Hand-over after my visit to a toy maker that supplies a large toy company. They want a toy robot vacuum cleaner for children from three years. It has to run about the floor by itself, turn away from walls and chair legs, and really pick up the 3 mm foam beads that come in the pack. The child should see the catch, take it out and empty it. It also plays a tune and flashes a red lamp. One press starts it, the next stops everything.

They need 100,000 a year. The toy company reopens the price every January, so our customer wants 5.20 dollars ex works without cells, room for 3% less each year, and bought parts with more than one source.

- **Carton:** the existing one, 230 × 210 × 80 mm inside, with 8 mm of packing all round.
- **Mass:** 450 g at most with cells; children carry it in one hand.
- **Supply:** 4.5 V from AA alkaline cells, 3.6 W running, 1.5 hours on a set.
- **Pace:** 0.15 to 0.25 m/s on hard floors. Stuck at a wall, it frees itself within 3 s.
- **Colours:** cream, red and navy, as in the rest of the range. They must not chip or rub off.
- **Handling:** a child leans a hand on it with 45 N, anywhere, also underneath and where the dust container has been taken out. Taking out the container and opening it each need less than 20 N, but it stays in when the toy is picked up by it.
- **Abuse:** children will hold the wheels while it runs. Nothing may break or overheat.
- **Safety:** ASTM F963. No small part comes off at a 67 N pull, fingers cannot reach anything that spins fast, and the cells are reached only with a tool, with no loose fastener left over.

**Design reasoning**

The carton sets the outline. Less its packing it leaves 214 × 194 × 64 mm. I take a drum 170 mm across and let a round dust cup stand out of its front, which makes 180 mm in length. Over the dome of the cup's lid it is 61 mm high, so height is the tight one.

Three AA cells in series give the 4.5 V. From back to front I place the drive, the cells and the cup. Between the drive's guard ring and the wall of the cup's bay there are about 52 mm. A cell lying lengthwise, with its spring and contact plates, takes 57 mm. Three cells lying crosswise at 15 mm pitch need a bay under 46 mm wide, so crosswise it is.

**Getting away from a wall without sensing it**

The obvious drive is two motors, a bumper switch and a reversing circuit. With a fan that makes three motors, and the price does not carry them. Instead one motor drives an upright spindle, and a turret with two wheels on one axle swivels freely about it. A crown gear turns the axle from the spindle. On open floor the tyres hold the turret's heading and the body follows like a trailer, cup last. When the toy is blocked, a tyre skids and the spindle carries the turret round until it can roll away.

The proportions have to be right for that. A spindle torque T becomes 1.5 T at the axle. At a 10 mm wheel radius and a 6 mm half track, one gripping tyre can turn the turret back with 1.5 × 6 / 10 = 0.9 T. That is less than T, so the turret swings the same way whichever tyre grips.

The gears are 10:30, 10:36, 10:36 and 10:15, or 58.3 to 1. A size 130 motor at 11,000 rpm then gives 189 rpm at the wheels, and 189 × π × 20 mm is 0.2 m/s. A pull of 1 N, about twice what the tyres' grip allows, needs 10 mN m at the axle and 6.7 at the spindle. The motor's rated 0.55 mN m gives 0.55 × 38.9 × 0.6 = 12.8 mN m there, counting 60% for the gears.

Held wheels are the hard case. The stalled motor puts 84 mN m on the spindle, or 84 / 2.5 = 34 N on a tooth of the axle's crown gear. Those teeth are only 1.3 mm long, because the gear sits between the wheels just above the floor. A ramp props their thin inner ends, and I estimate that they give way near 125 mN m. The controller also reads the motor current and stops both motors after half a second of blocking.

Gears and gearbox are moulded acetal, so 2 mm steel shafts run in plain moulded holes. If the whole 45 N lands over the turret, each wheel carries 22.5 N at 3.7 mm from its bearing. That bends the axle with 83 N mm, or 106 MPa. With all of it on one wheel it is about 170 MPa, as the far bearing takes a fifth of the load, still under the 300 MPa or so at which cold-drawn C10C yields. A steel shim carries the weight on a ring of 4.4 mm radius, inside the wheels' track, so both tyres stay loaded.

**Lifting beads, keeping fingers out**

A turning brush would pick up beads too, but it winds in hair and needs its own gears at the floor. I choose suction, with a second motor of the same type, so there is one motor to buy and to haggle over. A 35 mm impeller at 11,000 rpm has a tip speed of 20 m/s. The ceiling is 1.2 × 20² = 480 Pa, and I count on 200 Pa and 0.8 l/s. Through a floor slot of 5 × 34 mm that is about 5 m/s, while a 3 mm foam bead floats at about 1 m/s.

The belly clears the floor by at least 3.2 mm, so beads pass under it. Only a lip along the slot's trailing edge comes down to 2 mm and stops them there. By itself it would meet beads on just 34 mm of the body's 170 mm, and a wider slot would slow the air. So the lip runs on in two arms, outward and toward the turret, which gather beads over 112 mm. The arms are swept by 36°, and a bead slides along them to the slot unless its friction exceeds tan 36°, or 0.7.

The beads rise through a short chimney into a clear polycarbonate cup, and a flap of 0.05 mm PET film drops shut when the air stops. Air leaves through 2.2 mm slots in a red core under the lid, too narrow for a bead, then passes a foam filter, a sponge-sealed port, the fan and the side vents. With the cup out, that port faces the child, so it has a grating with 3.2 mm gaps.

The cup slides onto a flat tongue of the base. Two wings at its rim run under the bay's wall, and two sprung leaves hold them with an estimated 13 N, well above the toy's weight of 3.7 N. Lid and core pull off together at an estimated 12 N.

The bare tongue is 3 mm of ABS. A hand on its tip makes 45 × 40 = 1,800 N mm where it meets the wall, 74 mm wide, or 16 MPa. The floor slot cuts into the root just behind. If the 30 mm left beside it took all of 45 × 48 = 2,160 N mm, that would be 48 MPa, above ABS's yield of about 40. I expect the first crack there, so the root must be thickened or ribbed.

**Shells, colours and what a child pulls at**

At this volume every rigid plastic piece is injection moulded. Painted accents would chip and add a step, so each colour is its own moulding: cream shells, a red lid and button, navy corner pieces. The seam between base and top shell runs through the fourteen side vents. Each vent is then two open notches, and neither shell needs a slide in its tool. Walls are 1.6 mm. At 2.5 mm the two shells would gain about 50 g, most of the 70 g that the mass limit leaves.

A snapped-in axle for the free wheels could pull out. Their pins go in endways from inside the body, into seats closed above and below, and a leaf of the floor springs up behind each. At 67 N the pin sees about 170 N mm, or 215 MPa, which C10C takes if ordered drawn, not annealed.

The turret hangs on two gears pressed onto the spindle, and a hard pull could slip them. So it has a collar 37.6 mm across, just above the base's guard ring with its bore of 35.7 mm. The turret goes in from above and cannot leave below. If only a third of the collar bears, 67 N bend it with about 8 MPa, against ABS's 40. Tyres that are merely stretched on could be peeled off. These are moulded onto the drive wheels, and run through eight 1.8 mm holes in a flange of each rim.

The battery door has two tabs and one M2.5 screw in a brass insert, and a nylon washer keeps the screw in the door. Four ribs stiffen it: 45 N at mid-span gives nearly 20 MPa, half the yield.

One board sits under the button with a latching switch, controller and lamp. The second press cuts the supply. Two transistors back to back block reversed cells. Eight leads run from four plugs to the cells, motors and speaker, over the housings and clear of gears and fan. Motors, speaker, switch, plugs, shim and screws are catalogue types.

Assembly is mostly from above. Contacts, free wheels and speaker go into the base, then the closed drive unit, the fan unit and the board, each screwed to posts. The leads are plugged in, the button and corners set in place, and the top shell goes on. Six screws from below close the body, and the same six open it for repair. Cup, cells and door come last.

**Against the customer's list**

- Carton: met, 180 × 170 × 61 mm.
- Mass: about 380 g estimated, to be weighed.
- 4.5 V: met. 3.6 W means 0.8 A, and 1.5 hours then takes 1.2 Ah from each cell; both to be tested.
- Pace: 0.2 m/s by calculation, to be tested on fresh and tired cells. Freeing itself within 3 s: to be tested.
- Bead pick-up: to be tested. The lip's arms gather beads over 112 mm of the 170 mm body, so those near its edges are still missed. The arms may also catch on sills.
- Colours: met, coloured through.
- 45 N anywhere: axle and door hold by calculation; the tongue's root must be stiffened, and then it, the lid and the top shell's roof are to be tested. The button passes its load to the switch, and needs a stop that isn't in the model yet.
- Cup and lid under 20 N: to be tested. Stays in when lifted: to be tested with it. Against the toy's 3.7 N the cup holds an estimated 13 N, but the lid only about 6 N when it is pulled at its edge.
- Held wheels: to be tested. The axle gear's teeth have an estimated margin of 125 / 84, or 1.5.
- 67 N pull: the free wheels' pins and the turret's collar hold by calculation. The drive tyres are held by shape too, but soft rubber can tear. Tyres and turret worry me most, as a child can choke on what comes off, so both are to be tested before release. The inlet flap misses: its two legs of 3 × 0.05 mm tear near 60 N, at 200 MPa for PET film, and must be wider. The port gasket is only glued on, and needs a frame to hold it.
- Fingers: grating in place, to be tested with the standard's probe. Cells behind a tool, fastener captive: met.
- Tune and red lamp: speaker and lamp are in place. Loudness, drops and the rest of ASTM F963 are to be tested.
- Price: not costed; quotes must show 5.20 dollars, 3% less each year, and a second source for each bought part. One drive motor without sensors, two identical motors, unpainted colours and shells without slides serve it.

design.py (build123d, millimetres) builds the pieces and their assembly, and ends with product, the parts list, where each made piece names the folder of its shop programs. Its other words: bodies: what moves as one, the first standing still; joins: how the copies of a body hold; joints: a tree, each at 0 in the pose drawn; after: joints that move first; holds_by: the pair that keeps a setting, or hand, or load; flexible: thin and springy; couples: gears, screws, belts and cables; followers: pushed along until they touch; rolls: how it runs on the floor; cables: drawn only; order: each copy with the way it comes from, and how far; show: about six seconds of the product at work; comes_out: pulls right out; along: threaded on before the wire is fixed; limbs: a latch, tab or flap that bends as part of its piece; yearly: how many are made in a year; spec: the ratings, loads, sizes and flows of such a product; turn: leaves its place by turning; drives: what moves each axis; tools: tool points with their payload. Part 1 of 3:

FILE: design.py
"""Toy robot vacuum cleaner: bump-and-go drive, suction fan, clear dust cup, tune and lamp.

The cup end, called the front, is +x. Like all bump-and-go toys it runs turret first, toward -x, and draws its nozzle after it.
"""

from functools import cache
from math import acos, cos, degrees, hypot, pi, radians, sin, sqrt, tan

from build123d import *


# Mouldings
WALL = 1.6  # shells and lid
THIN = 1.4  # inner housings
DRAFT = 1
RIB_DRAFT = 0.6
PLAY = 0.2  # between mouldings that slip into each other
LEAD_IN = 0.3

# Drum
BODY_R = 85
SEAM_Z = 26.5  # where top shell and base meet
CROWN_Z, CROWN_R = 54, 530
RIM_R = 82  # upper edge of the rim's chamfer
SHOULDER_R, SHOULDER_Z = 84.5, 44.8  # its lower edge
FOOT_R, FLOOR_Z = 84, 6
APRON_Z = 4  # the front hangs lower, and still clears a foam bead of 3 mm
APRON_X = (37.3, 41.5)  # ramp from floor to apron
APRON_TOP = APRON_Z + WALL
LIP_H, LIP_T = 1.8, 0.95
VENTS, VENT_PITCH, VENT_MIDDLE = 7, 4.75, 86.5  # degrees from the front
VENT_W, VENT_Z = 2.4, (15, 33)
SCORE_X, SCORE_R, SCORE_W, SCORE_DEPTH = 19.5, 46.8, 0.7, 0.35  # fine groove across the top

# Trough, button and light strip
TROUGH_Z, TROUGH_R = 50.6, 500  # its floor is an arc that falls to the back
TROUGH_HALF, TROUGH_TILT, TROUGH_SLOPE, TROUGH_BLEND, TROUGH_FOOT = 11.4, 5, 42, 2, 1.6
SCOOP_HALF, SCOOP_R, SCOOP_Z, SCOOP_SLOPE = 17, 74, 44, 70  # the rim dips where the trough runs out
BUTTON_X, BUTTON_R, BUTTON_TOP, BUTTON_DISH, BUTTON_ROUND = -13.5, 10.2, 53.4, 1, 1.6
SLEEVE_Z, BUTTON_FLANGE_R, BUTTON_FLANGE_Z = 46.5, 11.8, (45, 46.2)
STRIP_X, STRIP_L, STRIP_W, STRIP_T = -45.5, 37, 3.4, 1.2
STRIP_PEG_Y, STRIP_PEG_D, STRIP_EAR_Z = 5.5, 2, 45.2
STAKE_H, STAKE_SPREAD = 0.8, 1.6  # a staked head's height, and its diameter over the peg's
GRILLE_X, GRILLE_L, GRILLE_W, GRILLE_PITCH = -76.5, 6, 1.8, 4.5

# Cup bay and corners
CUP_X, BAY_R, BAY_CHAMFER = 54, 41.6, 1.8
JOINT_X, JOINT_Y, JOINT_ANGLE = 52.7, 42, 11.5  # plane on which a corner meets the shells
CORNER_X, CORNER_ROUND, CORNER_FALL, CORNER_WALL = 67.6, 12, 5.7, 1.8
CORNER_BEVEL, CORNER_EDGE, CORNER_FOOT = 2.9, 1.2, 1.2
NICHE_Y, NICHE_Z, NICHE_L, NICHE_W, NICHE_DEPTH = 45.4, 30, 13.5, 3.2, 0.8
CORNER_TAB_Z, CORNER_TAB_T, CORNER_TAB_W = 33, 2, 8
KEY_X, KEY_Y, KEY_W = 51.2, 49, 6  # keys a corner's foot into the base
TONGUE_R, TONGUE_FLARE = 22, 32  # wedge of the base that carries the cup
TONGUE_Z, TONGUE_TOP, TONGUE_LEAD = 3.2, 6.2, 0.8

# Dust cup
CUP_R, CUP_FOOT_R, CUP_Z, CUP_TOP, CUP_WALL = 40.3, 39.6, 3.5, 35.5, 1.5
CUP_FLOOR = TONGUE_TOP + CUP_WALL
CUP_LEAD, SPOUT_LEAD = 0.6, 1  # chamfers that lead the core into the cup
INLET_X, INLET_W, INLET_L, INLET_TOP, NOZZLE_Z = 27.8, 5, 34, 10, 2
ARM_END = (0, 56)  # the nozzle's lip runs on to here on both sides, clear of battery door, wheels and their pins' leaves
FLAP_T, FLAP_ROOT, FLAP_LAP, FLAP_LEG, FLAP_PAD = 0.05, 37.5, 1.2, 3, 4.7  # a blade on two legs: 10 Pa lift it 4.5 mm along the whole inlet
FLAP_PEGS, FLAP_PEG_D, FLAP_HOLE_D = ((44, 24), (44, -24)), 3, 3.1
GUIDE_CREST, GUIDE_TIP, GUIDE_T, GUIDE_TAPER = (-9, 41.2), -29.5, 2.6, 12  # from the cup's axis: wings that run under the bay's wall and hold the cup down
GUIDE_NOSE, GUIDE_DROP = 8.5, 1.2  # a wing's top falls toward its tip
WAY_ANGLES, WAY_SILL, WAY_LEAD = (95, 135), 32.2, 0.6  # the wings' slits are wide enough for a cup that is turned 15 degrees
DETENT_X, DETENT_Y, DETENT_Z, DETENT_H, DETENT_RAMP = 46.3, 41.5, 31.5, 1.5, 50  # noses that drop in ahead of the wings: the two let go at 13 N
LEAF_X, LEAF_T, LEAF_Z, LEAF_GAP = (42.3, 48.7), 1.6, (16.5, 35.2), 1.5  # upright leaves in the bay's wall that carry those noses
PORT_X, PORT_HALF, PORT_Z, PORT_RIM = 13, 11, (26, 34.5), 3
GASKET_T, GASKET_SQUEEZE = 3, 0.9  # closed-cell EPDM sponge, soft: it pushes back with 3 N

# Lid
LID_R, LID_EDGE_R, LID_EDGE_Z, LID_ROUND = 41, 40.7, 46.7, 1.8
CONE_MID, CONE_TOP = (32, 52.2), (21.5, 56.6)
PLATEAU_Z, PLATEAU_CURVE, PLATEAU_R, PLATEAU_SLOPE = 60.2, 140, 20.8, 32
PLATEAU_BLEND, PLATEAU_FOOT, PANEL_ROUND = 1.5, 1, 0.5
SECTOR_FROM, SECTOR_ANGLE, SECTOR_ROUND = (-4.6, 27.6), 20, 9.5  # front edge of the raised rear sector
MOAT_R, DOME_R, DOME_FOOT, DOME_TOP = 17.2, 15.2, 57.1, 61
PANELS, PANEL_PITCH, PANEL_FLARE, PANEL_SLOPE, PANEL_END = 4, 45, 0.5, 25, 37.3
PANEL_ANGLES = [(k - (PANELS - 1) / 2) * PANEL_PITCH for k in range(PANELS)]
LOUVRES = ((23.7, 52.4), (27, 49.7), (30.3, 47))  # radius and height at the root of each step
PANEL_SLOT_L, PANEL_SLOT_W = (5.2, 5.6, 7), 1.2
PANEL_STEP_R, PANEL_STEP_H = 34.4, 0.5  # a last low step, without a slot
PLATE_R, PLATE_W, PLATE_ARC, PLATE_DEPTH = 31, 5.5, 52, 0.4  # sunk name plate

# Core and filter
DECK_Z, SPIGOT_R, SPIGOT_BAND = 31.5, 38.3, 1.4
LOBES, LOBE_AT, LOBE_R, LOBE_Z = 8, 24.3, 11.5, 21.8
FUNNEL_R, NECK_R, NECK_Z = 25, 20.1, (10.8, 12)
HOLDER_R, HOLDER_FLANGE_R, HOLDER_Z = 18.5, 19.6, 8.9
SHELF_Z, FLUE_R, FLUE_TOP = 24.5, 16.5, 43  # the flue is the keyhole-shaped air way in core and lid
SUMP_Z, HOLDER_RIM_Z, SEAT_DRAFT = 13.4, 14.4, 3  # the funnel's floor, and the holder's rim in it
INTAKE_W, INTAKE_PITCH, INTAKE_R, INTAKE_SILL = 2.2, 3.4, (20.4, 23.8), 16.5  # slots under the lobes, too narrow for the beads: 500 mm2, 9 to 14 mm above the cup's floor
BAFFLE_T, BAFFLE_SQUEEZE, BAFFLE_HOLE_D = 3, 0.3, 7.8  # of the gasket's sponge
LATCH_ANGLE, LATCH_R, LATCH_Z, LATCH_W, LATCH_T, LATCH_BEAD = 90, 38.25, 18.3, 10, 1.25, 0.9  # two fingers keep the lid on the cup with 12 N, or 6 N at its edge
LATCH_RAMPS = (30, 50)  # going in and coming out
HOLDER_T, HOLDER_SEAT_Z, HOLDER_RIBS = 1.3, SHELF_Z - 3.3, 6  # its floor, the seat of its screw, and the ribs that carry the filter
LID_SCREW_R, LID_SCREW_ANGLES = 27, (0, 135, -135)
FILTER_D, FILTER_BORE, FILTER_T, FILTER_Z = 35.6, 8, 6, SHELF_Z - 4.4  # open-cell foam

# Thread-forming screws of 2.6 mm and their bosses
SCREW_D, SCREW_HEAD_D, SCREW_HEAD_H = 2.6, 4.9, 2.16
PILOT_D, CLEAR_D, BOSS_D, WELL_D, TOWER_D = 2.1, 2.9, 5.6, 5.6, 8.4
CASE_SCREWS = [(x, side * y) for x, y in ((46.5, 56), (-24, 72), (-68, 35)) for side in (1, -1)]
TOWER_Z = CORNER_TAB_Z + CORNER_TAB_T
LUG_D, LUG_LOW, LUG_HIGH, DOWEL_D, DOWEL_H = 7, 2.4, 2.2, 4.8, 1.2

# Battery bay for three IEC LR6 (AA) cells
CELL_D, CELL_L, CELL_PITCH, CELL_Z = 14.3, 50.3, 15, 15.2
PACK_X, PACK_HALF, PACK_ROOF = -15, 22.7, 22.5
PACK_TOP = PACK_ROOF + THIN
CONTACT_T, CONTACT_H, CONTACT_W, DIMPLE_D, DIMPLE_H = 0.4, 12, 11, 2, 0.9
TAG_W, TAG_L, TAG_HOLE_D, TAG_HOLE_AT = 3.2, 4, 1.5, 2.4  # bent over on top of the bay
TAG_BEND = PACK_TOP - CELL_Z
SPRING_D, SPRING_WIRE, SPRING_COILS, SPRING_L, SPRING_FREE = 5, 0.5, 3, 5, 8
CONTACT_Y = (CELL_L + SPRING_L + DIMPLE_H) / 2 + CONTACT_T  # the plates' backs
DOOR_X, DOOR_Y, DOOR_T = PACK_HALF + 1.5, 30.2, 1.5  # half sizes of the door's recess
DOOR_TAB_X, DOOR_TAB_W, DOOR_TAB_L, DOOR_TAB_Z = 15, 8, 3.5, 9
DOOR_RIBS, DOOR_RIB_T, DOOR_RIB_Z = (CELL_PITCH / 2, PACK_HALF - 0.8), 1.2, 11.8  # run from tabs to ear, between and beside the cells
DOOR_SCREW_Y, DOOR_SEAT_Z, EAR_Z = -35.5, 8.2, 9.6
EAR_W, EAR_END, EAR_TOP = 19.6, -41.5, 8.8  # the ear spans the two middle ribs
INSERT_D, INSERT_L, INSERT_Z = 3.5, 4, 12.4  # brass insert M2.5: it stands in the base's mould, and the melt fills its knurl, which is drawn plain

# Wheels and turret
SHAFT_D, PRESS_D, RUN_D = 2, 1.95, 2.12
WHEEL_D, WHEEL_W, WHEEL_Y, RIM_D, RIM_FLANGE, HUB_PROUD = 20, 3, 4.45, 12.8, 2.7, 0.7
TYRE_ROUND, TYRE_KEYS, TYRE_KEY_R, TYRE_KEY_D = 0.9, 8, 7.5, 1.8  # the tyre runs through holes in the rim's flange
AXLE_Z, AXLE_L = WHEEL_D / 2, 22
FREE_X, FREE_Y, FREE_W, WHEEL_PIN_L = 26, 62, 5, 16
STRAP_Y, STRAP_T = (5.4, 7.2), 1.5  # the pin's seats are closed above it up to the first, and under it from there on
STOP_L, STOP_W, STOP_GAP, STOP_BARB = 14, 4, 1.1, 0.7  # leaf in the floor that springs up behind the pin
TURRET_X, TURRET_R, TURRET_UP, TURRET_DOWN, TURRET_SCREW_X = -60.5, 17, 12.3, 6.4, 10.8  # foam beads pass under it
TURRET_NECK_D, TURRET_NECK_H, GUARD_R, GUARD_Z = 5.8, 2.6, 17.8, (4.5, 13)
COLLAR_R, COLLAR_GAP = 18.8, 0.6  # the turret's collar lies over the guard ring, so that the turret cannot be pulled out
SHIM, THRUST_R = (6, 12, 0.5), 4.4  # DIN 988; the thrust face lies inside the wheels' track, so that both tyres carry weight

# Gears: 10:30 crown, 10:36, 10:36 and 10:15 crown give 58.3 to 1, so 11000 rpm make 0.2 m/s
MODULE, PRESSURE, SHIFT, BACKLASH = 0.5, radians(20), 0.35, 0.05
PINION, CROWN, SPUR, AXLE_CROWN = 10, 30, 36, 15
PINION_TIP, PINION_L = 3.1, 4.5
CROWN_TIP, CROWN_ROOT, CROWN_BACK = 2.35, 3.25, 4.45  # from the axis of the pinion that drives it
CROWN_FACE, AXLE_CROWN_FACE = (7.4, 8.7), (3.7, 4, 4.5, 5)  # radii of a tooth's sections: the axle's teeth bear the stalled motor
AXLE_CROWN_TOE = (3.1, 3.15, 0.15, 0.35)  # radius, height and half widths at the foot of the ramp that props a tooth's thin inner end
RELIEF_L, RELIEF_Y, RELIEF_DEPTH = 4.5, 1.9, 0.4  # room for the axle's gear in the turret's cover, whichever way round that is fitted
CENTRES = MODULE * (PINION + SPUR) / 2
SPUR_Z = (-6.2, -3.8, -1.6)  # faces of the two spur stages, from the gearbox's joint
GEAR_PIN_L, SPINDLE_L, SPINDLE_PINION_Z = 15, 28, 12.7

# Motors of size 130, gearbox and fan: each housing has its joint at z = 0 and its motor along x
MOTOR_D, MOTOR_FLATS, MOTOR_L, MOTOR_CAP, MOTOR_TABS = 20.1, 15.1, 25, 5, 3
MOTOR_BOSS_D, MOTOR_BOSS_H, MOTOR_SHAFT_L, MOTOR_TAB_Y = 6.1, 1.6, 9, 6.6
CRADLE_HALF, CRADLE_H = MOTOR_D / 2 + 0.15, MOTOR_FLATS / 2 + 0.05
GEARBOX_Z, GEARBOX_ANGLE, GEARBOX_MOTOR_X, GEARBOX_ROOF = 34.1, -60, 35.5, 5.2
SEAT_Z, GEARBOX_FOOT = (-8.6, 6.7), -11
GEARBOX_LUGS = ((-8, 21), (14, -17.6), (38, 15.5), (52, -15.5))
FAN_AT = (1, 47.6, 29.5)  # front face of the fan's motor
IMPELLER_R, IMPELLER_X, IMPELLER_H, BLADES, BLADE_T = 17.5, 2.4, 9, 7, 1.2
CHAMBER_R, CHAMBER_X, DUCT_HALF, DUCT_Z = 18.6, (THIN, 12.5), 7, (-3.5, 5)
OUTLET_W, OUTLET_H, GRATE_PITCH, GRATE_T = 7, 9, 4.4, 1.2
FAN_LUGS = ((4.9, -16), (18.4, 16), (-71.6, -10.8))

# Board, switch, lamp, plugs and speaker
BOARD_Z, BOARD_T = 36.5, 1.6
BOARD_OUTLINE = ((-8, -24), (-8, 24), (-38, 24), (-38, -9), (-23.5, -17.5), (-23.5, -24))
BOARD_HOLE_D, SWITCH_HOLE_D, LEAD_HOLE_D, SOCKET_HOLE_D = 2.7, 0.9, 0.9, 0.75
BOARD_SCREWS = ((-12.5, 11), (-26, -9))
SWITCH_W, SWITCH_H, SWITCH_OUT, STEM_W, TRAVEL, SWITCH_PIN, SWITCH_ROW = 8.5, 8.2, 12.5, 3.3, 2.5, 2.5, 5
LAMP_X, LAMP_PITCH = -31, 2.54
SOCKETS = {"battery": (-12.2, -20), "drive": (-19.4, -20), "fan": (-26.5, 20), "speaker": (-33.7, 20)}
SOCKET_SIZE, SOCKET_PITCH, PLUG_TOP = (5.9, 4.5, 6), 2, 8  # JST PH
SPEAKER_AT, SPEAKER_Z = (-42, 49.5), 8.6
SPEAKER_D = 28  # outside diameter
SPEAKER_H = 5  # depth over all
SPEAKER_RIM = 2  # width of the gasket on the rim
SPEAKER_RIM_H = 0.6  # gasket thickness
SPEAKER_TRAY = 2.6  # basket depth, rim to floor
SPEAKER_FLOOR = 22  # diameter of the basket's floor
SPEAKER_CUP = 13.5  # magnet cup diameter
SPEAKER_VENT = 2.2  # vents in the floor
SPEAKER_PAD = (1.35, 8.9, 3.7)  # place of a solder pad
SOUND_HOLE_D, SOUND_RINGS = 2.8, ((4.8, 6), (9.6, 12))
WIRE_D, WIRE_Z, WIRE_CLIPS = 1.2, PACK_TOP + 0.6, ((-19, -2), (-30, 21))  # the plus lead lies on the battery bay

# Places that several pieces share
GEARBOX = Pos(TURRET_X, 0, GEARBOX_Z) * Rot(0, 0, GEARBOX_ANGLE)
FAN = Pos(*FAN_AT) * Rot(0, 0, 90)
TURRET = Pos(TURRET_X, 0, AXLE_Z)
FREE_WHEEL = Pos(FREE_X, FREE_Y, 0)
CUP = Pos(CUP_X, 0, 0)
INSERT = Pos(PACK_X, DOOR_SCREW_Y, INSERT_Z + INSERT_L)
LATCHES = [Rot(0, 0, side * LATCH_ANGLE) for side in (1, -1)]
TURRET_SCREWS = ((TURRET_SCREW_X, 0), (-TURRET_SCREW_X, 0))
TURRET_SEAT = -DOWEL_H - THIN  # of the screws' heads
TURRET_SHOULDER = GEARBOX_Z + GEARBOX_FOOT - SHIM[2] - AXLE_Z
TURRET_CEILING = SPINDLE_PINION_Z + PINION_L + PLAY - AXLE_Z  # the turret hangs on the spindle's pinion
GEAR_PINS = ((CENTRES, 0), (2 * CENTRES, 0))
SNOUT_X = -FAN_AT[1]  # the fan housing's port
SNOUT_Y = PORT_X - GASKET_T + GASKET_SQUEEZE - FAN_AT[0]  # on the -y side of the housing
BOARD_TOP = BOARD_Z + BOARD_T
LID_SCREWS = [(LID_SCREW_R * cos(radians(a)), LID_SCREW_R * sin(radians(a))) for a in LID_SCREW_ANGLES]
CUT, KEEP = Mode.SUBTRACT, Mode.INTERSECT


def spot(place, x=0, y=0, z=0):
    """A point of a placed piece, in the product."""
    return [round(v, 3) for v in (place * Pos(x, y, z)).position]


def lean(height, draft=DRAFT):
    return abs(height) * tan(radians(draft))


def crown(r):
    return CROWN_Z - CROWN_R + sqrt(CROWN_R**2 - r**2)


def off_axis(edge):
    return hypot((edge @ 0.5).X, (edge @ 0.5).Y)


def lies_on(edge, height):
    """Whether an edge runs on a round face whose height is given for each radius."""
    return abs((edge @ 0.5).Z - height(off_axis(edge))) < 0.01


# Features of mouldings: each has its size at z0 and narrows toward z1


def drafted(sketch, z0, z1, draft=DRAFT):
    with BuildPart() as feature:
        extrude(sketch, abs(z1 - z0), dir=(0, 0, 1), taper=draft)
        if z1 < z0:
            mirror(about=Plane.XY, mode=Mode.REPLACE)
    return feature.part.moved(Pos(0, 0, z0))


def block(x0, x1, y0, y1, z0, z1, draft=DRAFT, r=0):
    with BuildSketch() as plan:
        with Locations(((x0 + x1) / 2, (y0 + y1) / 2)):
            Rectangle(abs(x1 - x0), abs(y1 - y0))
        if r:
            fillet(plan.vertices(), r)
    return drafted(plan.sketch, z0, z1, draft)


def slot(a, b, width, z0, z1, draft=DRAFT):
    """Round-ended, between the centres a and b."""
    with BuildSketch() as plan:
        SlotCenterPoint(((a[0] + b[0]) / 2, (a[1] + b[1]) / 2), b, width)
    return drafted(plan.sketch, z0, z1, draft)


def outline(points):
    """A polygon; a third number rounds that corner."""
    with BuildSketch() as plan:
        Polygon(*[p[:2] for p in points], align=None)
        for x, y, radius in (p for p in points if len(p) == 3):
            fillet(plan.vertices().sort_by_distance((x, y, 0))[0], radius)
    return plan.sketch


def turned(*points, at=(0, 0)):
    """A section (r, z) revolved about an upright axis."""
    with BuildPart() as feature:
        with BuildSketch(Plane.XZ):
            add(outline(points))
        revolve(axis=Axis.Z)
    return feature.part.moved(Pos(*at))


def pillar(at, d, z0, z1, draft=DRAFT):
    return turned((0, z0), (d / 2, z0), (d / 2 - lean(z1 - z0, draft), z1), (0, z1), at=at)


def bore(at, d, z0, z1, lead=LEAD_IN):
    """A hole on a straight core pin, with a lead-in at z0."""
    way = 1 if z1 > z0 else -1
    return turned((0, z0), (d / 2 + lead, z0), (d / 2, z0 + way * lead), (d / 2, z1), (0, z1), at=at)


def pilot(at, z0, z1):
    """The drafted hole that a thread-forming screw enters at z0."""
    way, taper = 1 if z1 > z0 else -1, lean(z1 - z0, RIB_DRAFT) / 2
    return turned((0, z0), (PILOT_D / 2 + LEAD_IN, z0), (PILOT_D / 2 + taper, z0 + way * LEAD_IN), (PILOT_D / 2 - taper, z1), (0, z1), at=at)


def roller(centre, d, length, axis):
    """A level cylinder along "x" or "y"."""
    with BuildPart() as feature:
        with Locations(centre):
            Cylinder(d / 2, length, rotation=(0, 90, 0) if axis == "x" else (90, 0, 0))
    return feature.part


def screw_well(at, mouth, seat, through):
    """Counterbore from the mouth to the head's seat, and the clearance hole on from there."""
    return turned((0, mouth), (WELL_D / 2 + lean(seat - mouth, RIB_DRAFT), mouth), (WELL_D / 2, seat), (CLEAR_D / 2, seat), (CLEAR_D / 2, through), (0, through), at=at)


def peg(at, d, root, face, staked):
    """Passes through a piece whose far face is at face; staking spreads the rest of it into a head."""
    way = 1 if face > root else -1
    if not staked:
        return pillar(at, d, root, face + way * STAKE_H * STAKE_SPREAD**2, 0)
    head, top = d * STAKE_SPREAD / 2, face + way * STAKE_H
    return turned((0, root), (d / 2, root), (d / 2, face), (head, face), (head, top), (0, top), at=at)


def both_sides(*features):
    return [*features, *(f.mirror(Plane.XZ) for f in features)]


# Top shell, base and corners


@cache
def drum(inset=0):
    """The body's round form, inset from its outside."""
    rim = RIM_R - 0.4 * inset
    with BuildPart() as form:
        with BuildSketch(Plane.XZ) as section:
            with BuildLine():
                RadiusArc((0, CROWN_Z - inset), (rim, crown(rim) - inset), CROWN_R - inset)
                Polyline((rim, crown(rim) - inset), (SHOULDER_R - 1.06 * inset, SHOULDER_Z - 0.4 * inset), (BODY_R - 1.25 * inset, SEAM_Z), (FOOT_R - inset - 0.25, 0), (0, 0), (0, CROWN_Z - inset))
            make_face()
            fillet([v for v in section.vertices() if v.X > 1 and v.Y > SEAM_Z + 1], 2 - inset / 2)
        revolve(axis=Axis.Z)
    return form.part


def front_cut(inset, z0, z1, r):
    """What the cup bay and the two corners take from a shell, opening upward from z0."""
    grow, reach = lean(z1 - z0, RIB_DRAFT), 50
    x = JOINT_X - inset - grow
    dx, dy = sin(radians(JOINT_ANGLE)), cos(radians(JOINT_ANGLE))
    inner, outer = (x - 10 * dx, JOINT_Y - 10 * dy), (x + reach * dx, JOINT_Y + reach * dy)
    with BuildSketch() as plan:
        Polygon((inner[0], -inner[1]), (outer[0], -outer[1]), (120, -outer[1]), (120, outer[1]), outer, inner, align=None)
    return [drafted(plan.sketch, z1, z0, RIB_DRAFT), pillar((CUP_X, 0), 2 * (r + inset + grow), z1, z0, RIB_DRAFT)]


def front_clearance(inset, z0, z1, r):
    """The same behind the wall, narrowing upward from z0."""
    return [f.mirror(Plane.XY.offset((z0 + z1) / 2)) for f in front_cut(inset - lean(z1 - z0, RIB_DRAFT), z0, z1, r)]


def under_trough(inset):
    return roller((0, 0, TROUGH_Z - TROUGH_R), 2 * (TROUGH_R - inset), 60, "y")


@cache
def trough(inset=0):
    high, low = 8, -3
    half = TROUGH_HALF + inset / cos(radians(TROUGH_SLOPE)) + lean(high, TROUGH_SLOPE)
    with BuildPart() as form:
        with Locations(Pos(BUTTON_X, 0, TROUGH_Z - BUTTON_X**2 / (2 * TROUGH_R)) * Rot(0, -TROUGH_TILT, 0)):
            add(slot((-BODY_R, 0), (0, 0), 2 * half, high, low, TROUGH_SLOPE))
        add(under_trough(inset), mode=CUT)
        if not inset:
            split(bisect_by=Plane.YZ.offset(-BODY_R - 2))
            fillet(form.faces().filter_by(GeomType.CYLINDER)[0].edges().filter_by(lambda e: (e @ 0.5).X > -BODY_R), TROUGH_FOOT)
    return form.part


def scoop(inset=0):
    top, low = crown(SCOOP_R) - 1.1 * inset, SCOOP_Z - 1.1 * inset
    slope, half = (top - low) / (BODY_R - 1 - SCOOP_R), SCOOP_HALF + inset / 2 + lean(10, SCOOP_SLOPE)
    with BuildPart() as form:
        add(turned((SCOOP_R - 2, top + 2 * slope), (BODY_R + 1, low - 2 * slope), (BODY_R + 1, CROWN_Z), (SCOOP_R - 2, CROWN_Z)))
        add(block(-BODY_R - 50, -20, -half, half, low + 10, low - 2, SCOOP_SLOPE), mode=KEEP)
    return form.part


def top_room(inset=WALL):
    with BuildPart() as room:
        add(drum(inset))
        add(top_front(inset), mode=CUT)
        add([trough(inset), scoop(inset)], mode=CUT)
    return room.part


def top_front(inset):
    """The bay's wall and the corners' seats from inside the top shell, with the same draft as their outside."""
    return front_cut(inset, SEAM_Z - 5, CROWN_Z + 1, BAY_R)


def vents(end):
    """Notches from the seam to z = end, on both sides."""
    way = 1 if end > SEAM_Z else -1
    tip, start = end - way * VENT_W / 2, SEAM_Z - way * (LIP_H + 0.5)
    with BuildPart() as notch:
        with BuildSketch(Plane.YZ.offset(FOOT_R - 3)) as side:
            half = VENT_W / 2 - 0.08
            Polygon((-half - lean(tip - start, 0.8), start), (half + lean(tip - start, 0.8), start), (half, end), (-half, end), align=None)
            fillet(side.vertices().group_by(Axis.Y)[-1 if way > 0 else 0], half - 0.1)
        extrude(amount=5)
    return [notch.part.rotate(Axis.Z, side * (VENT_MIDDLE + (k - (VENTS - 1) / 2) * VENT_PITCH)) for side in (1, -1) for k in range(VENTS)]


def lip(play):
    """The base's lip, which stands in a rebate of the top shell."""
    r, top = BODY_R - 1.25 * WALL, SEAM_Z + LIP_H + 2 * play
    with BuildPart() as ring:
        add(turned((r - 5 * play, SEAM_Z - play), (r + LIP_T + play, SEAM_Z - play), (r + LIP_T + play - 0.03, top), (r - 5 * play, top)))
        add(block(JOINT_X - 2 + 5 * play, 100, -90, 90, 20, 30, 0), mode=CUT)
    return ring.part


def port_window(end):
    return block(PORT_X - 4, PORT_X + 4, -PORT_HALF - PORT_RIM - 0.5, PORT_HALF + PORT_RIM + 0.5, SEAM_Z + (-1 if end > SEAM_Z else 1), end)


def bay_sector(first, last, z0, z1):
    """A slice of the cup bay between two angles from the front."""
    rays = [(1.4 * BAY_R * cos(radians(a)), 1.4 * BAY_R * sin(radians(a))) for a in (first, last)]
    return drafted(outline([(0, 0), *rays]), z0, z1).moved(CUP)


def guide_way():
    """The wall's lower edge holds a wing of the cup down; it is chamfered toward the bay."""
    top, land = CUP_TOP + PLAY, BAY_R + 0.1 + WAY_LEAD
    with BuildPart() as way:
        add(turned((land - 3, SEAM_Z - 1), (land + 4, SEAM_Z - 1), (land + 4, top), (land, top), (land - 3, top + 3), at=(CUP_X, 0)))
        add(bay_sector(*WAY_ANGLES, SEAM_Z - 2, top + 4), mode=KEEP)
    return way.part


def top_notches():
    """Open to the seam: vents, rebate, port, and the ways of the cup's guides and the corners' tabs."""
    x, y = CASE_SCREWS[0]
    tab = block(x + 5, x + 12, y - CORNER_TAB_W / 2 - 0.4, y + CORNER_TAB_W / 2 + 0.4, SEAM_Z - 1, TOWER_Z + 0.1)
    return [*vents(VENT_Z[1]), lip(0.1), port_window(PORT_Z[1] + PORT_RIM + 0.3), *both_sides(guide_way(), tab)]


def button_bore():
    return pillar((BUTTON_X, 0), 2 * (BUTTON_R + PLAY + 0.15), SLEEVE_Z - 1, TROUGH_Z + 1, RIB_DRAFT)


def score():
    """The fine groove across the top and round the bay."""
    with BuildSketch() as line:
        for grow, mode in ((SCORE_W / 2, Mode.ADD), (-SCORE_W / 2, CUT)):
            with Locations((CUP_X, 0)):
                Circle(SCORE_R + grow, mode=mode)
            with Locations((SCORE_X - grow, 0)):
                Rectangle(100, 2 * (RIM_R + 20 - grow), align=(Align.MIN, Align.CENTER), mode=mode)
    with BuildPart() as groove:
        add(drafted(line.sketch, SHOULDER_Z, CROWN_Z + 1, 0))
        add(pillar((0, 0), 2 * (RIM_R - 0.8), 0, 60, 0), mode=KEEP)
        add(drum(SCORE_DEPTH), mode=CUT)
    return groove.part


def make_top_shell(staked=True):
    with BuildPart() as shell:
        add(drum())
        split(bisect_by=Plane.XY.offset(SEAM_Z))
        add(front_cut(0, SEAM_Z - 1, CROWN_Z + 1, BAY_R), mode=CUT)
        chamfer([e for e in shell.edges() if (e @ 0.5).Z > SHOULDER_Z + 4 and hypot((e @ 0.5).X - CUP_X, (e @ 0.5).Y) < BAY_R + 0.5], BAY_CHAMFER)
        add([trough(), scoop()], mode=CUT)
        fillet([e for e in shell.edges() if lies_on(e, crown) and abs((e @ 0.5).Y) < 2 * SCOOP_HALF and (e @ 0.5).X < 3 and e.length < BODY_R], TROUGH_BLEND)
        add([score(), top_room()], mode=CUT)
        add([pillar(at, BOSS_D + 0.3, crown(hypot(*at)) - WALL / 2, TOWER_Z, RIB_DRAFT) for at in CASE_SCREWS])
        add([pilot(at, TOWER_Z, crown(hypot(*at)) - WALL - 0.5) for at in CASE_SCREWS], mode=CUT)
        add(pillar((BUTTON_X, 0), 2 * (BUTTON_FLANGE_R + 0.1), TROUGH_Z - 1.1, SLEEVE_Z))  # sleeve that guides the button
        add([peg((STRIP_X, side * STRIP_PEG_Y), STRIP_PEG_D, STRIP_EAR_Z + 2.5, STRIP_EAR_Z, staked) for side in (1, -1)])
        add([button_bore(), *top_notches()], mode=CUT)
        with BuildSketch(Plane.XY.offset(SHOULDER_Z - 5)):
            with Locations((STRIP_X, 0)):
                SlotOverall(STRIP_L + PLAY, STRIP_W + PLAY)
            with Locations((GRILLE_X, 0)), GridLocations(0, GRILLE_PITCH, 1, 3):
                SlotOverall(GRILLE_L, GRILLE_W)
        extrude(amount=15, mode=CUT)
    return shell.part


def floor_form(inset):
    """All that lies above the underside, which ramps down to the apron."""
    back = 0.3 * inset
    with BuildPart() as form:
        with BuildSketch(Plane.XZ):
            Polygon((-90, FLOOR_Z + inset), (APRON_X[0] + back, FLOOR_Z + inset), (APRON_X[1] + back, APRON_Z + inset), (90, APRON_Z + inset), (90, SEAM_Z + 5 * inset), (-90, SEAM_Z + 5 * inset), align=None)
        extrude(amount=90, both=True)
    return form.part


def base_front():
    return front_cut(0, APRON_Z, SEAM_Z + 8, BAY_R - 0.3)


def base_room(inset=WALL):
    with BuildPart() as room:
        add(drum(inset))
        add(floor_form(inset), mode=KEEP)
        fillet([e for e in room.edges() if (e @ 0.5).Z < FLOOR_Z + inset + 0.1 and (e @ 0.5).X < APRON_X[0] - 1], WALL / 2)
        add(front_clearance(inset * 1.25, APRON_Z, SEAM_Z + 8, BAY_R - 0.3), mode=CUT)
    return room.part


def wedge(grow, z0, z1):
    """The tongue's form: a round nose about the cup's axis that flares to the back."""
    r, a, reach = TONGUE_R + grow, radians(TONGUE_FLARE), 70
    nose = (r * sin(a), r * cos(a))
    tail = (nose[0] - reach * cos(a), nose[1] + reach * sin(a))
    with BuildSketch() as plan:
        with BuildLine():
            ThreePointArc((nose[0], -nose[1]), (r, 0), nose)
            Polyline(nose, tail, (tail[0], -tail[1]), (nose[0], -nose[1]))
        make_face()
    return drafted(plan.sketch, z0, z1, 0)


def tongue():
    """Carries the cup, and its flanks turn the cup straight. The nozzle is in its root."""
    with BuildPart() as plate:
        with Locations(CUP):
            add(wedge(0, TONGUE_Z, TONGUE_TOP))
        chamfer(plate.faces().sort_by(Axis.Z)[-1].edges(), TONGUE_LEAD)
        add(pillar((CUP_X, 0), 2 * (BAY_R + 1), TONGUE_Z, TONGUE_TOP, 0), mode=KEEP)
        add(inlet(THIN, TONGUE_Z + 0.5, NOZZLE_Z) & block(INLET_X, CUP_X, -INLET_L, INLET_L, 0, FLOOR_Z, 0))  # trailing lip: stops beads under the slot
        add(both_sides(slot((INLET_X, INLET_L / 2 + 0.9), ARM_END, THIN, FLOOR_Z + 0.1, NOZZLE_Z)))  # its arms: guide beads in from both sides
        add(inlet(0, 9, 0, 0), mode=CUT)
    return plate.part


def inlet(grow, z0, z1, draft=DRAFT):
    half = (INLET_L - INLET_W) / 2
    return slot((INLET_X, -half), (INLET_X, half), INLET_W + 2 * grow, z0, z1, draft)


def detent_leaf():
    """Stands in a gap of the bay's wall; a wing of the cup wedges its nose aside."""
    (back, front), tip, half = LEAF_X, DETENT_Y - DETENT_H, 0.2
    foot = half + DETENT_H / tan(radians(DETENT_RAMP))
    nose = [(DETENT_X - foot, DETENT_Y), (DETENT_X - half, tip), (DETENT_X + half, tip), (DETENT_X + foot, DETENT_Y)]
    return drafted(outline([(back, DETENT_Y), *nose, (front, DETENT_Y), (front, DETENT_Y + LEAF_T), (back, DETENT_Y + LEAF_T)]), LEAF_Z[1], APRON_Z, -RIB_DRAFT)


def under_nose():
    """The way of the steel that forms a nose's underside."""
    half = DETENT_H + 0.3 + lean(DETENT_Z, RIB_DRAFT)
    return block(DETENT_X - half, DETENT_X + half, DETENT_Y - 6, DETENT_Y + lean(DETENT_Z, RIB_DRAFT), 0, DETENT_Z, RIB_DRAFT)


def leaf_gap():
    return block(LEAF_X[0] - LEAF_GAP, LEAF_X[1] + LEAF_GAP, DETENT_Y - 5, DETENT_Y + 3, LEAF_Z[0], LEAF_Z[1], -RIB_DRAFT)


def way_sill():
    """Closes the bay's wall under a wing of the cup."""
    inner, outer = BAY_R + 0.05, BAY_R + THIN
    with BuildPart() as sill:
        add(turned((inner, SEAM_Z - 0.5), (outer, SEAM_Z - 0.5), (outer - 0.07, WAY_SILL), (inner + 0.07, WAY_SILL), at=(CUP_X, 0)))
        add(bay_sector(*WAY_ANGLES, SEAM_Z - 20, WAY_SILL + 1), mode=KEEP)
        add(block(LEAF_X[0] - LEAF_GAP - 0.5, CUP_X, 0, 2 * BAY_R, WAY_SILL + 1, SEAM_Z - 1), mode=CUT)
    return sill.part


def corner_key(play, bottom):
    return block(KEY_X - play, JOINT_X + 5, KEY_Y - KEY_W / 2 - play, KEY_Y + KEY_W / 2 + play, bottom, APRON_TOP + play, 0)


def posts():
    """Place and top of each post that a housing or the board is screwed to."""
    return [*((spot(GEARBOX, *p)[:2], GEARBOX_Z - LUG_LOW) for p in GEARBOX_LUGS), *((spot(FAN, *p)[:2], FAN_AT[2] - LUG_LOW) for p in FAN_LUGS), *((p, BOARD_Z) for p in BOARD_SCREWS)]


def on_pack(at):
    return abs(at[0] - PACK_X) < PACK_HALF and abs(at[1]) < CONTACT_Y


def tower_top(at):
    """The two front towers end under the corners' tabs."""
    return CORNER_TAB_Z if at[0] > 0 else TOWER_Z


def contact_seats():
    """Middle x, side and width of the four contact plates."""
    return [(PACK_X + side * CELL_PITCH / 2, side, CONTACT_W + CELL_PITCH) for side in (1, -1)] + [(PACK_X - side * CELL_PITCH, side, CONTACT_W) for side in (1, -1)]


def battery_pocket():
    mouth, end, top = FLOOR_Z + DOOR_T, CONTACT_Y - 2, CELL_Z + CONTACT_H / 2
    with BuildPart() as pocket:
        add(block(PACK_X - PACK_HALF - 0.15, PACK_X + PACK_HALF + 0.15, -end, end, mouth - 1, PACK_ROOF, RIB_DRAFT))
        add([block(x - 0.7, x + 0.7, -20, 20, PACK_ROOF + 0.1, PACK_ROOF - 4) for x in (PACK_X - CELL_PITCH / 2, PACK_X + CELL_PITCH / 2)], mode=CUT)  # ribs between the cells
        for x, side, width in contact_seats():  # T-slots
            add(block(x - width / 2, x + width / 2, side * (CONTACT_Y - CONTACT_T - 0.15), side * CONTACT_Y, mouth - 1, top, 0))
            add(block(x - width / 2 + 0.8, x + width / 2 - 0.8, side * (end - 1), side * (CONTACT_Y + 0.2), mouth - 1, top, RIB_DRAFT))
            add(block(x - TAG_W / 2 - PLAY, x + TAG_W / 2 + PLAY, side * (CONTACT_Y - 1), side * CONTACT_Y, top - 0.1, PACK_TOP, 0))
        add([door_plan(0, FLOOR_Z - 1, mouth), door_ear(PLAY, 1 - end, mouth - 1, EAR_TOP + PLAY)])
        add([block(x - DOOR_TAB_W / 2 - PLAY, x + DOOR_TAB_W / 2 + PLAY, end - 1, DOOR_Y, mouth - 1, DOOR_TAB_Z + 0.15, 0) for x in (PACK_X - DOOR_TAB_X, PACK_X + DOOR_TAB_X)])
        add(turned((0, mouth - 1), (TOWER_D / 2 + PLAY, mouth - 1), (TOWER_D / 2 + PLAY, EAR_Z), (3, EAR_Z), (3, EAR_Z + 1), (CLEAR_D / 2, EAR_Z + 1), (CLEAR_D / 2, INSERT_Z), (0, INSERT_Z), at=(PACK_X, DOOR_SCREW_Y)))
    return pocket.part


def door_plan(grow, z0, z1):
    with BuildSketch() as plan:
        with Locations((PACK_X, 0)):
            RectangleRounded(2 * (DOOR_X + grow), 2 * (DOOR_Y + grow), 1.5 + grow)
        with Locations((PACK_X, EAR_END - grow)):
            RectangleRounded(EAR_W + 2 * grow, EAR_W, 4 + grow, align=(Align.CENTER, Align.MIN))
    return drafted(plan.sketch, z0, z1, 0)


def door_ear(grow, start, z0, z1):
    """The thick part of the door's ear, from the screw to y = start."""
    half, end = DOOR_RIBS[0] + DOOR_RIB_T / 2 + grow, DOOR_SCREW_Y - 1 - grow
    return drafted(outline([(PACK_X - half, end, 1), (PACK_X + half, end, 1), (PACK_X + half, start), (PACK_X - half, start)]), z0, z1, 0)


def wheel_pocket():
    """Well of a free wheel, and the upper halves of its pin's seats."""
    with BuildPart() as pocket:
        add(block(-WHEEL_D / 2 - 1.3, WHEEL_D / 2 + 1.3, -FREE_W / 2 - 0.55, FREE_W / 2 + 0.55, APRON_Z, WHEEL_D + 1, r=1))
        half = STRAP_Y[0] + 0.1
        add(block(-RUN_D / 2, RUN_D / 2, -half, half, APRON_Z, AXLE_Z - 0.06, 0))
        add(roller((0, 0, AXLE_Z - 0.06), RUN_D, 2 * half, "y"))
    return pocket.part.moved(FREE_WHEEL)


def pin_straps():
    """The lower halves of the seats, cored from above: the pin can only enter along its axis, from inside the body."""
    end, top = WHEEL_PIN_L / 2 + PLAY, AXLE_Z + 5
    with BuildPart() as straps:
        with BuildSketch(Plane.XZ.offset(-STRAP_Y[0])):
            with Locations((0, (AXLE_Z + top) / 2)):
                SlotCenterToCenter(top - AXLE_Z, RUN_D, rotation=90)
        extrude(amount=STRAP_Y[0] - end)
        mirror(about=Plane.XZ)
        with BuildSketch(Plane.XZ.offset(STRAP_Y[1] + 0.1)):  # lead-in
            with Locations((0, (AXLE_Z + top) / 2)):
                SlotCenterToCenter(top - AXLE_Z, RUN_D + 2 * LEAD_IN + 0.2, rotation=90)
        extrude(amount=-LEAD_IN - 0.2, taper=45)
    return [strap.moved(FREE_WHEEL) for strap in straps.solids()]


def pin_stop():
    """The slit round the leaf, and the barb that the pin rides over on its way in."""
    tip, side, inside, top = -STRAP_Y[1] - STOP_GAP, STOP_W / 2, FLOOR_Z + WALL, AXLE_Z - SHAFT_D / 2 + STOP_BARB
    with BuildPart() as slit:
        add(block(-side - STOP_GAP, side + STOP_GAP, tip - STOP_L, tip + STOP_GAP, FLOOR_Z - 1, inside + 0.1, 0))
        add(block(-side, side, tip - STOP_L, tip, FLOOR_Z - 1, inside + 0.1, 0), mode=CUT)
    with BuildPart() as barb:
        with BuildSketch(Plane.YZ):
            Polygon((tip - 5, inside), (tip, inside), (tip, top), (tip - 0.8, top), align=None)
        extrude(amount=SHAFT_D / 2, both=True)
    return slit.part.moved(FREE_WHEEL), barb.part.moved(FREE_WHEEL)


@cache
def base_pockets():
    """All that is cored from below."""
    wells = [screw_well(at, APRON_Z - 1, tower_top(at) - WALL, tower_top(at)) for at in CASE_SCREWS]
    corings = [pillar(at, 3.4, FLOOR_Z - 1, top - 9.5, RIB_DRAFT) for at, top in posts() if not on_pack(at)]
    guard = pillar((TURRET_X, 0), 2 * (GUARD_R + 0.2), GUARD_Z[0] - 1, GUARD_Z[1])
    return [battery_pocket(), *both_sides(wheel_pocket()), *both_sides(corner_key(0.15, APRON_Z - 1)), guard, *wells, *corings]


def base_port():
    return port_window(PORT_Z[0] - PORT_RIM - 0.3)


def base_notches():
    """Cut from above: vents, the room of the door's tabs, the straps under the wheels' pins, and the gaps of the detents' leaves."""
    tabs = [block(x - DOOR_TAB_W / 2 - PLAY, x + DOOR_TAB_W / 2 + PLAY, DOOR_Y, DOOR_Y + DOOR_TAB_L + 1, FLOOR_Z + WALL, DOOR_TAB_Z + 1, 0) for x in (PACK_X - DOOR_TAB_X, PACK_X + DOOR_TAB_X)]
    return [*vents(VENT_Z[0]), *tabs, *both_sides(*pin_straps(), leaf_gap())]


def make_base():
    inside, roof = FLOOR_Z + WALL, PACK_TOP
    with BuildPart() as base:
        add(drum())
        add(floor_form(0), mode=KEEP)
        fillet([e for e in base.edges() if (e @ 0.5).Z < FLOOR_Z + 0.1 and (e @ 0.5).X < APRON_X[0] - 1], 1)
        add(pillar((CUP_X, 0), 2 * (BAY_R + 1.7), FLOOR_Z + 0.5, APRON_Z, 0) & block(0, APRON_X[1] + 1, -50, 50, 0, 9, 0))  # the bay's wall runs down to the tongue
        add(base_front(), mode=CUT)
        add(base_room(), mode=CUT)
        add([lip(0), tongue(), *both_sides(way_sill())])
        add(base_port(), mode=CUT)
        add(both_sides(block(KEY_X - WALL, JOINT_X + 5, KEY_Y - KEY_W / 2 - WALL, KEY_Y + KEY_W / 2 + WALL, APRON_Z + 1, APRON_TOP + WALL) - base_front()))  # round the corners' keys
        # battery bay
        add([door_plan(THIN, inside - 0.5, DOOR_TAB_Z), door_ear(PLAY + THIN, 1 - DOOR_Y, inside, EAR_TOP + PLAY + THIN)])
        add(block(PACK_X - DOOR_X - 0.1, PACK_X + DOOR_X + 0.1, 0.1 - DOOR_Y, DOOR_Y - 0.1, inside, roof, RIB_DRAFT, 1.5))
        add([pillar((PACK_X, DOOR_SCREW_Y), TOWER_D + 3.2, inside, EAR_Z + 1.5), pillar((PACK_X, DOOR_SCREW_Y), TOWER_D + 0.4, inside, INSERT_Z + INSERT_L)])
        add([block(x + side * WIRE_D / 2, x + side * (WIRE_D / 2 + 1.2), y - 1.5, y + 1.5, roof - 0.5, roof + 3, RIB_DRAFT) for x, y in WIRE_CLIPS for side in (1, -1)])
        # guard ring, wheel wells, speaker seat
        add(turned((0, GUARD_Z[0]), (GUARD_R + 1.2, GUARD_Z[0]), (GUARD_R + 1.6, FLOOR_Z + 0.5), (GUARD_R + 1.3, GUARD_Z[1]), (0, GUARD_Z[1]), at=(TURRET_X, 0)))
        well = block(FREE_X - WHEEL_D / 2 - 2.9, FREE_X + WHEEL_D / 2 + 2.9, FREE_Y - FREE_W / 2 - 2, FREE_Y + FREE_W / 2 + 2, FLOOR_Z + 0.5, WHEEL_D + 1 + THIN, r=2.4)
        ears = block(-RUN_D / 2 - STRAP_T, RUN_D / 2 + STRAP_T, -STRAP_Y[1], WHEEL_PIN_L / 2 + PLAY + THIN, inside - 0.5, AXLE_Z + SHAFT_D / 2 + THIN, RIB_DRAFT)
        add(both_sides(well, ears.moved(FREE_WHEEL)))
        r = SPEAKER_D / 2
        add(turned((r - SPEAKER_RIM, inside - 0.5), (r + 1.4, inside - 0.5), (r + 1.3, SPEAKER_Z + 2), (r + 0.4, SPEAKER_Z + 2), (r + 0.1, SPEAKER_Z + 1.4), (r + 0.1, SPEAKER_Z), (r - SPEAKER_RIM, SPEAKER_Z), at=SPEAKER_AT))
        # screw towers and posts
        for at in CASE_SCREWS:
            foot = (APRON_Z if at[0] > 0 else FLOOR_Z) + 1
            add(pillar(at, TOWER_D + 0.6, foot, tower_top(at), RIB_DRAFT))
        add([pillar(at, BOSS_D + (0.2 if on_pack(at) else 0.6), (roof if on_pack(at) else inside) - 0.5, top, RIB_DRAFT) for at, top in posts()])
        add([slot(spot(GEARBOX, x, y)[:2], spot(GEARBOX, 0.8 * x, 0.8 * y)[:2], 4, inside - 0.5, GUARD_Z[1]) for x, y in GEARBOX_LUGS[:2]])  # webs to the guard ring
        add([pilot(at, top, roof - 0.2 if on_pack(at) else top - 8) for at, top in posts()], mode=CUT)
        add(base_pockets(), mode=CUT)
        add(base_notches(), mode=CUT)
        slit, barb = pin_stop()
        add(both_sides(slit), mode=CUT)
        add(both_sides(barb, detent_leaf()))
        add(both_sides(under_nose()), mode=CUT)
        add(pillar((PACK_X, DOOR_SCREW_Y), INSERT_D, INSERT_Z, INSERT_Z + INSERT_L, 0), mode=CUT)  # the insert's own room
        with BuildSketch(Plane.XY.offset(FLOOR_Z - 1)):  # sound holes
            with Locations(SPEAKER_AT):
                Circle(SOUND_HOLE_D / 2)
                for radius, count in SOUND_RINGS:
                    with PolarLocations(radius, count):
                        Circle(SOUND_HOLE_D / 2)
        extrude(amount=WALL + 1.5, mode=CUT)
    return base.part


def behind_corner():
    """Faces the shells."""
    return Plane((JOINT_X, JOINT_Y, 0), z_dir=(-cos(radians(JOINT_ANGLE)), sin(radians(JOINT_ANGLE)), 0))


@cache
def corner_form(inset=0):
    """Carries on the drum's wall and crown, rounded to the front and bevelled along both edges."""
    front, back, fall = CORNER_X - inset, JOINT_X - 6, tan(radians(CORNER_FALL))
    top = crown(hypot(JOINT_X, JOINT_Y)) - inset
    with BuildPart() as form:
        with BuildSketch(Plane.XZ.offset(-JOINT_Y)) as side:
            Polygon((back, -5), (front, -5), (front, top - (front - JOINT_X) * fall), (back, top + (JOINT_X - back) * fall), align=None)
            fillet(side.vertices().group_by(Axis.X)[-1].sort_by(Axis.Y)[-1], CORNER_ROUND - inset)
        extrude(amount=35, dir=(0, 1, -fall), both=True)
        with BuildSketch(Plane.XZ):
            with BuildLine():
                ends = (FOOT_R - 0.3 - inset, 0), (SHOULDER_R - 0.3 - inset, CROWN_Z)
                ThreePointArc(ends[0], (BODY_R - 0.1 - inset, SEAM_Z), ends[1])
                Polyline(ends[0], (0, 0), (0, CROWN_Z), ends[1])
            make_face()
        revolve(axis=Axis.Z, mode=KEEP)
        with BuildSketch(Plane.YZ.offset(back)):
            with Locations((BAY_R + 0.1 + inset, APRON_Z - 0.1 + inset)):
                Rectangle(60, 60, align=Align.MIN)
        extrude(amount=30, taper=RIB_DRAFT, mode=KEEP)
        upper = [e for e in form.edges() if (e @ 0.5).X > back + 1 and (e @ 0.5).Z > APRON_Z + 3]
        chamfer([e for e in upper if off_axis(e) > FOOT_R - 1 - inset], CORNER_BEVEL - 0.5 * inset)
        if not inset:
            chamfer([e for e in form.edges() if (e @ 0.5).X > back + 1 and (e @ 0.5).Z > APRON_Z + 3 and (e @ 0.5).Y < BAY_R + 1], CORNER_EDGE)
            with BuildSketch(Plane.XZ):  # the front is cut back at its foot
                Polygon((front - 3 * CORNER_FOOT, APRON_Z - CORNER_FOOT), (front + CORNER_FOOT, APRON_Z - CORNER_FOOT), (front + CORNER_FOOT, APRON_Z + 1.6 * CORNER_FOOT), align=None)
            extrude(amount=-BODY_R, mode=CUT)
    return form.part


@cache
def make_corner_left():
    x, y = CASE_SCREWS[0]
    with BuildPart() as corner:
        add(corner_form())
        split(bisect_by=behind_corner(), keep=Keep.BOTTOM)
        add(corner_form(CORNER_WALL), mode=CUT)
        with BuildSketch(Plane.YZ.offset(CORNER_X)):
            with Locations((NICHE_Y, NICHE_Z)):
                SlotOverall(NICHE_L, NICHE_W, rotation=90)
        extrude(amount=-NICHE_DEPTH, mode=CUT)
        add([corner_tab(), corner_key(0, APRON_Z + 0.1)])
        add(pillar((x, y), CLEAR_D, CORNER_TAB_Z - 1, TOWER_Z + 1, 0), mode=CUT)
    return corner.part


def corner_tab():
    """Reaches back between a tower of the base and a boss of the top shell."""
    x, y = CASE_SCREWS[0]
    tail, reach = x - CORNER_TAB_W / 2, CORNER_X - x + CORNER_TAB_W / 2
    with BuildPart() as tab:
        with BuildSketch(Plane.YZ.offset(tail + reach)):
            with Locations((y, CORNER_TAB_Z + CORNER_TAB_T / 2)):
                Rectangle(CORNER_TAB_W + 0.4, CORNER_TAB_T + 2 * lean(CORNER_X - x, RIB_DRAFT) - 0.06)
        extrude(amount=-reach, taper=RIB_DRAFT)
        add(corner_form(CORNER_WALL / 2).fuse(block(tail - 1, JOINT_X, y - 6, y + 6, 25, 40, 0)), mode=KEEP)
    return tab.part

def make_corner_right():
    with BuildPart() as corner:
        add(make_corner_left())
        mirror(about=Plane.XZ, mode=Mode.REPLACE)
    return corner.part


def make_button():
    (flange, shoulder), stem_top = BUTTON_FLANGE_Z, BOARD_TOP + SWITCH_OUT
    dish_r, roof = BUTTON_R - 2.3, BUTTON_TOP - BUTTON_DISH - WALL
    with BuildPart() as button:
        with BuildSketch(Plane.XZ) as section:
            with BuildLine():
                RadiusArc((0, BUTTON_TOP - BUTTON_DISH), (dish_r, BUTTON_TOP), -(dish_r**2 + BUTTON_DISH**2) / (2 * BUTTON_DISH))
                Polyline((dish_r, BUTTON_TOP), (BUTTON_R - 0.7, BUTTON_TOP), (BUTTON_R - 0.05, TROUGH_Z), (BUTTON_R + 0.05, shoulder), (BUTTON_FLANGE_R, shoulder), (BUTTON_FLANGE_R, flange), (BUTTON_R - THIN + 0.1, flange), (BUTTON_R - THIN - 0.1, roof + 0.7), (3, roof), (2.9, stem_top - 1.3), (0, stem_top - 1.3), (0, BUTTON_TOP - BUTTON_DISH))
            make_face()
            fillet(section.vertices().sort_by_distance((BUTTON_R, BUTTON_TOP, 0))[0], BUTTON_ROUND)
        revolve(axis=Axis.Z)
        add(block(-STEM_W / 2 + 0.02, STEM_W / 2 - 0.02, -STEM_W / 2 + 0.02, STEM_W / 2 - 0.02, stem_top - 2, stem_top, 0), mode=CUT)  # grips the switch's stem
    return button.part


def make_light_strip():
    ends = (STRIP_X - (STRIP_L - STRIP_W) / 2, 0), (STRIP_X + (STRIP_L - STRIP_W) / 2, 0)
    with BuildPart() as strip:
        add(slot(*ends, STRIP_W + 2.2, SHOULDER_Z - 5, CROWN_Z, 0))  # flange
        add(under_trough(WALL + STRIP_T), mode=CUT)
        add(slot((STRIP_X, -STRIP_PEG_Y), (STRIP_X, STRIP_PEG_Y), 5, STRIP_EAR_Z, CROWN_Z, 0))
        add(under_trough(WALL), mode=KEEP)
        add((slot(*ends, STRIP_W, SHOULDER_Z - 5, CROWN_Z, 0) & under_trough(0.2)) - under_trough(WALL + 0.5))
        add([pillar((STRIP_X, side * STRIP_PEG_Y), STRIP_PEG_D + 0.15, STRIP_EAR_Z - 1, CROWN_Z, 0) for side in (1, -1)], mode=CUT)
    return strip.part


# Dust cup, lid, core and filter, each about the cup's axis


def cup_form(inset, floor):
    return turned((0, floor), (CUP_FOOT_R - inset, floor, 1.5 - 0.6 * inset), (CUP_R - inset, CUP_TOP), (0, CUP_TOP))


def spout_form(x0, x1, play, top):
    """The core's spout, with its lower edges chamfered."""
    low = PORT_Z[0] - CUP_WALL - play / 2
    with BuildPart() as form:
        add(block(x0, x1, -PORT_HALF - 2.05 - play, PORT_HALF + 2.05 + play, top, low))
        chamfer(form.faces().sort_by(Axis.Z)[0].edges().filter_by(Axis.X), SPOUT_LEAD)
    return form.part


def cup_notch():
    """Takes the core's spout."""
    return spout_form(-CUP_R - 1, -CUP_R + 6, PLAY, CUP_TOP + 1)


def cup_lead():
    r = CUP_R - CUP_WALL
    return turned((0, CUP_TOP - 2), (r + CUP_LEAD - 2, CUP_TOP - 2), (r + CUP_LEAD, CUP_TOP), (0, CUP_TOP))


def guide_nose():
    """What is taken off a wing's top, toward its tip."""
    start = GUIDE_TIP + GUIDE_NOSE
    with BuildPart() as nose:
        with BuildSketch(Plane.XZ):
            Polygon((start, CUP_TOP), (start - 1.2 * GUIDE_NOSE, CUP_TOP), (start - 1.2 * GUIDE_NOSE, CUP_TOP - 1.2 * GUIDE_DROP), align=None)
        extrude(amount=-CUP_R - 2)
    return nose.part


def guide():
    """A wing: its long edge leads in, and its steep front end is what the detent holds."""
    (x, y), depth = GUIDE_CREST, 8
    tip = (GUIDE_TIP, y - lean(x - GUIDE_TIP, GUIDE_TAPER), 1)
    with BuildPart() as wing:
        add(drafted(outline([(x, y), tip, (GUIDE_TIP + 4, y - 2 * depth), (x + depth / tan(radians(DETENT_RAMP)), y - depth)]), CUP_TOP, CUP_TOP - GUIDE_T))
        add([guide_nose(), cup_form(CUP_WALL / 2, CUP_Z)], mode=CUT)
    return wing.part


def cup_windows():
    """Take the beads of the core's fingers, inside the bay."""
    x, half = (LATCH_R + LATCH_BEAD / 2) * cos(radians(LATCH_ANGLE)), LATCH_W / 2 + 0.4
    window = block(x - half, x + half, CUP_R - 10, CUP_R + 20, LATCH_Z - 1.6, LATCH_Z + 0.75, 0)
    return both_sides(window - cup_form(CUP_WALL, CUP_Z + CUP_WALL))


def cup_chimney():
    return inlet(0.1, TONGUE_TOP - 1, INLET_TOP).moved(CUP.inverse())


def make_dust_cup(staked=True):
    with BuildPart() as cup:
        add(cup_form(0, CUP_Z))
        add(cup_form(CUP_WALL, CUP_Z + CUP_WALL), mode=CUT)
        add(wedge(CUP_WALL + 0.1, CUP_Z + 1, CUP_FLOOR) & cup_form(CUP_WALL / 2, CUP_Z))
        add(wedge(0.1, CUP_Z - 1, TONGUE_TOP), mode=CUT)
        with Locations(CUP.inverse()):  # inlet and the flap's posts
            add(inlet(CUP_WALL, CUP_FLOOR - 0.5, INLET_TOP))
            add([pillar(at, FLAP_PEG_D + THIN, CUP_FLOOR - 0.5, INLET_TOP) for at in FLAP_PEGS])
            add([peg(at, FLAP_PEG_D, INLET_TOP - 0.5, INLET_TOP + FLAP_T, staked) for at in FLAP_PEGS])
        add(both_sides(guide()))
        add([cup_chimney(), cup_notch(), cup_lead(), *cup_windows()], mode=CUT)
    return cup.part


def flap_outline():
    back, front, (x, y) = INLET_X - INLET_W / 2 - FLAP_LAP, INLET_X + INLET_W / 2 + FLAP_LAP, FLAP_PEGS[0]
    inner, outer, neck, end = y - FLAP_LEG / 2, y + FLAP_LEG / 2, x - FLAP_PAD, x + FLAP_PAD
    pad = [(neck, inner, 0.5), (neck, y - FLAP_PAD, 2.5), (end, y - FLAP_PAD, 4.6), (end, y + FLAP_PAD, 4.6), (neck, y + FLAP_PAD, 2.5), (neck, outer, 0.5)]
    half = [(front, inner, 1), *pad, (front - 2, outer, 3), (back, INLET_L / 2 + FLAP_LAP, 3)]
    return half + [(a, -b, r) for a, b, r in reversed(half)]


def make_inlet_flap():
    """Lifts with the air and keeps the beads in when it stops."""
    with BuildPart() as flap:
        with BuildSketch():
            add(outline(flap_outline()))
            with Locations(*FLAP_PEGS):
                Circle(FLAP_HOLE_D / 2, mode=CUT)
        extrude(amount=FLAP_T)
    return flap.part


def plateau_z(r):
    return PLATEAU_Z - PLATEAU_CURVE + sqrt(PLATEAU_CURVE**2 - r**2)
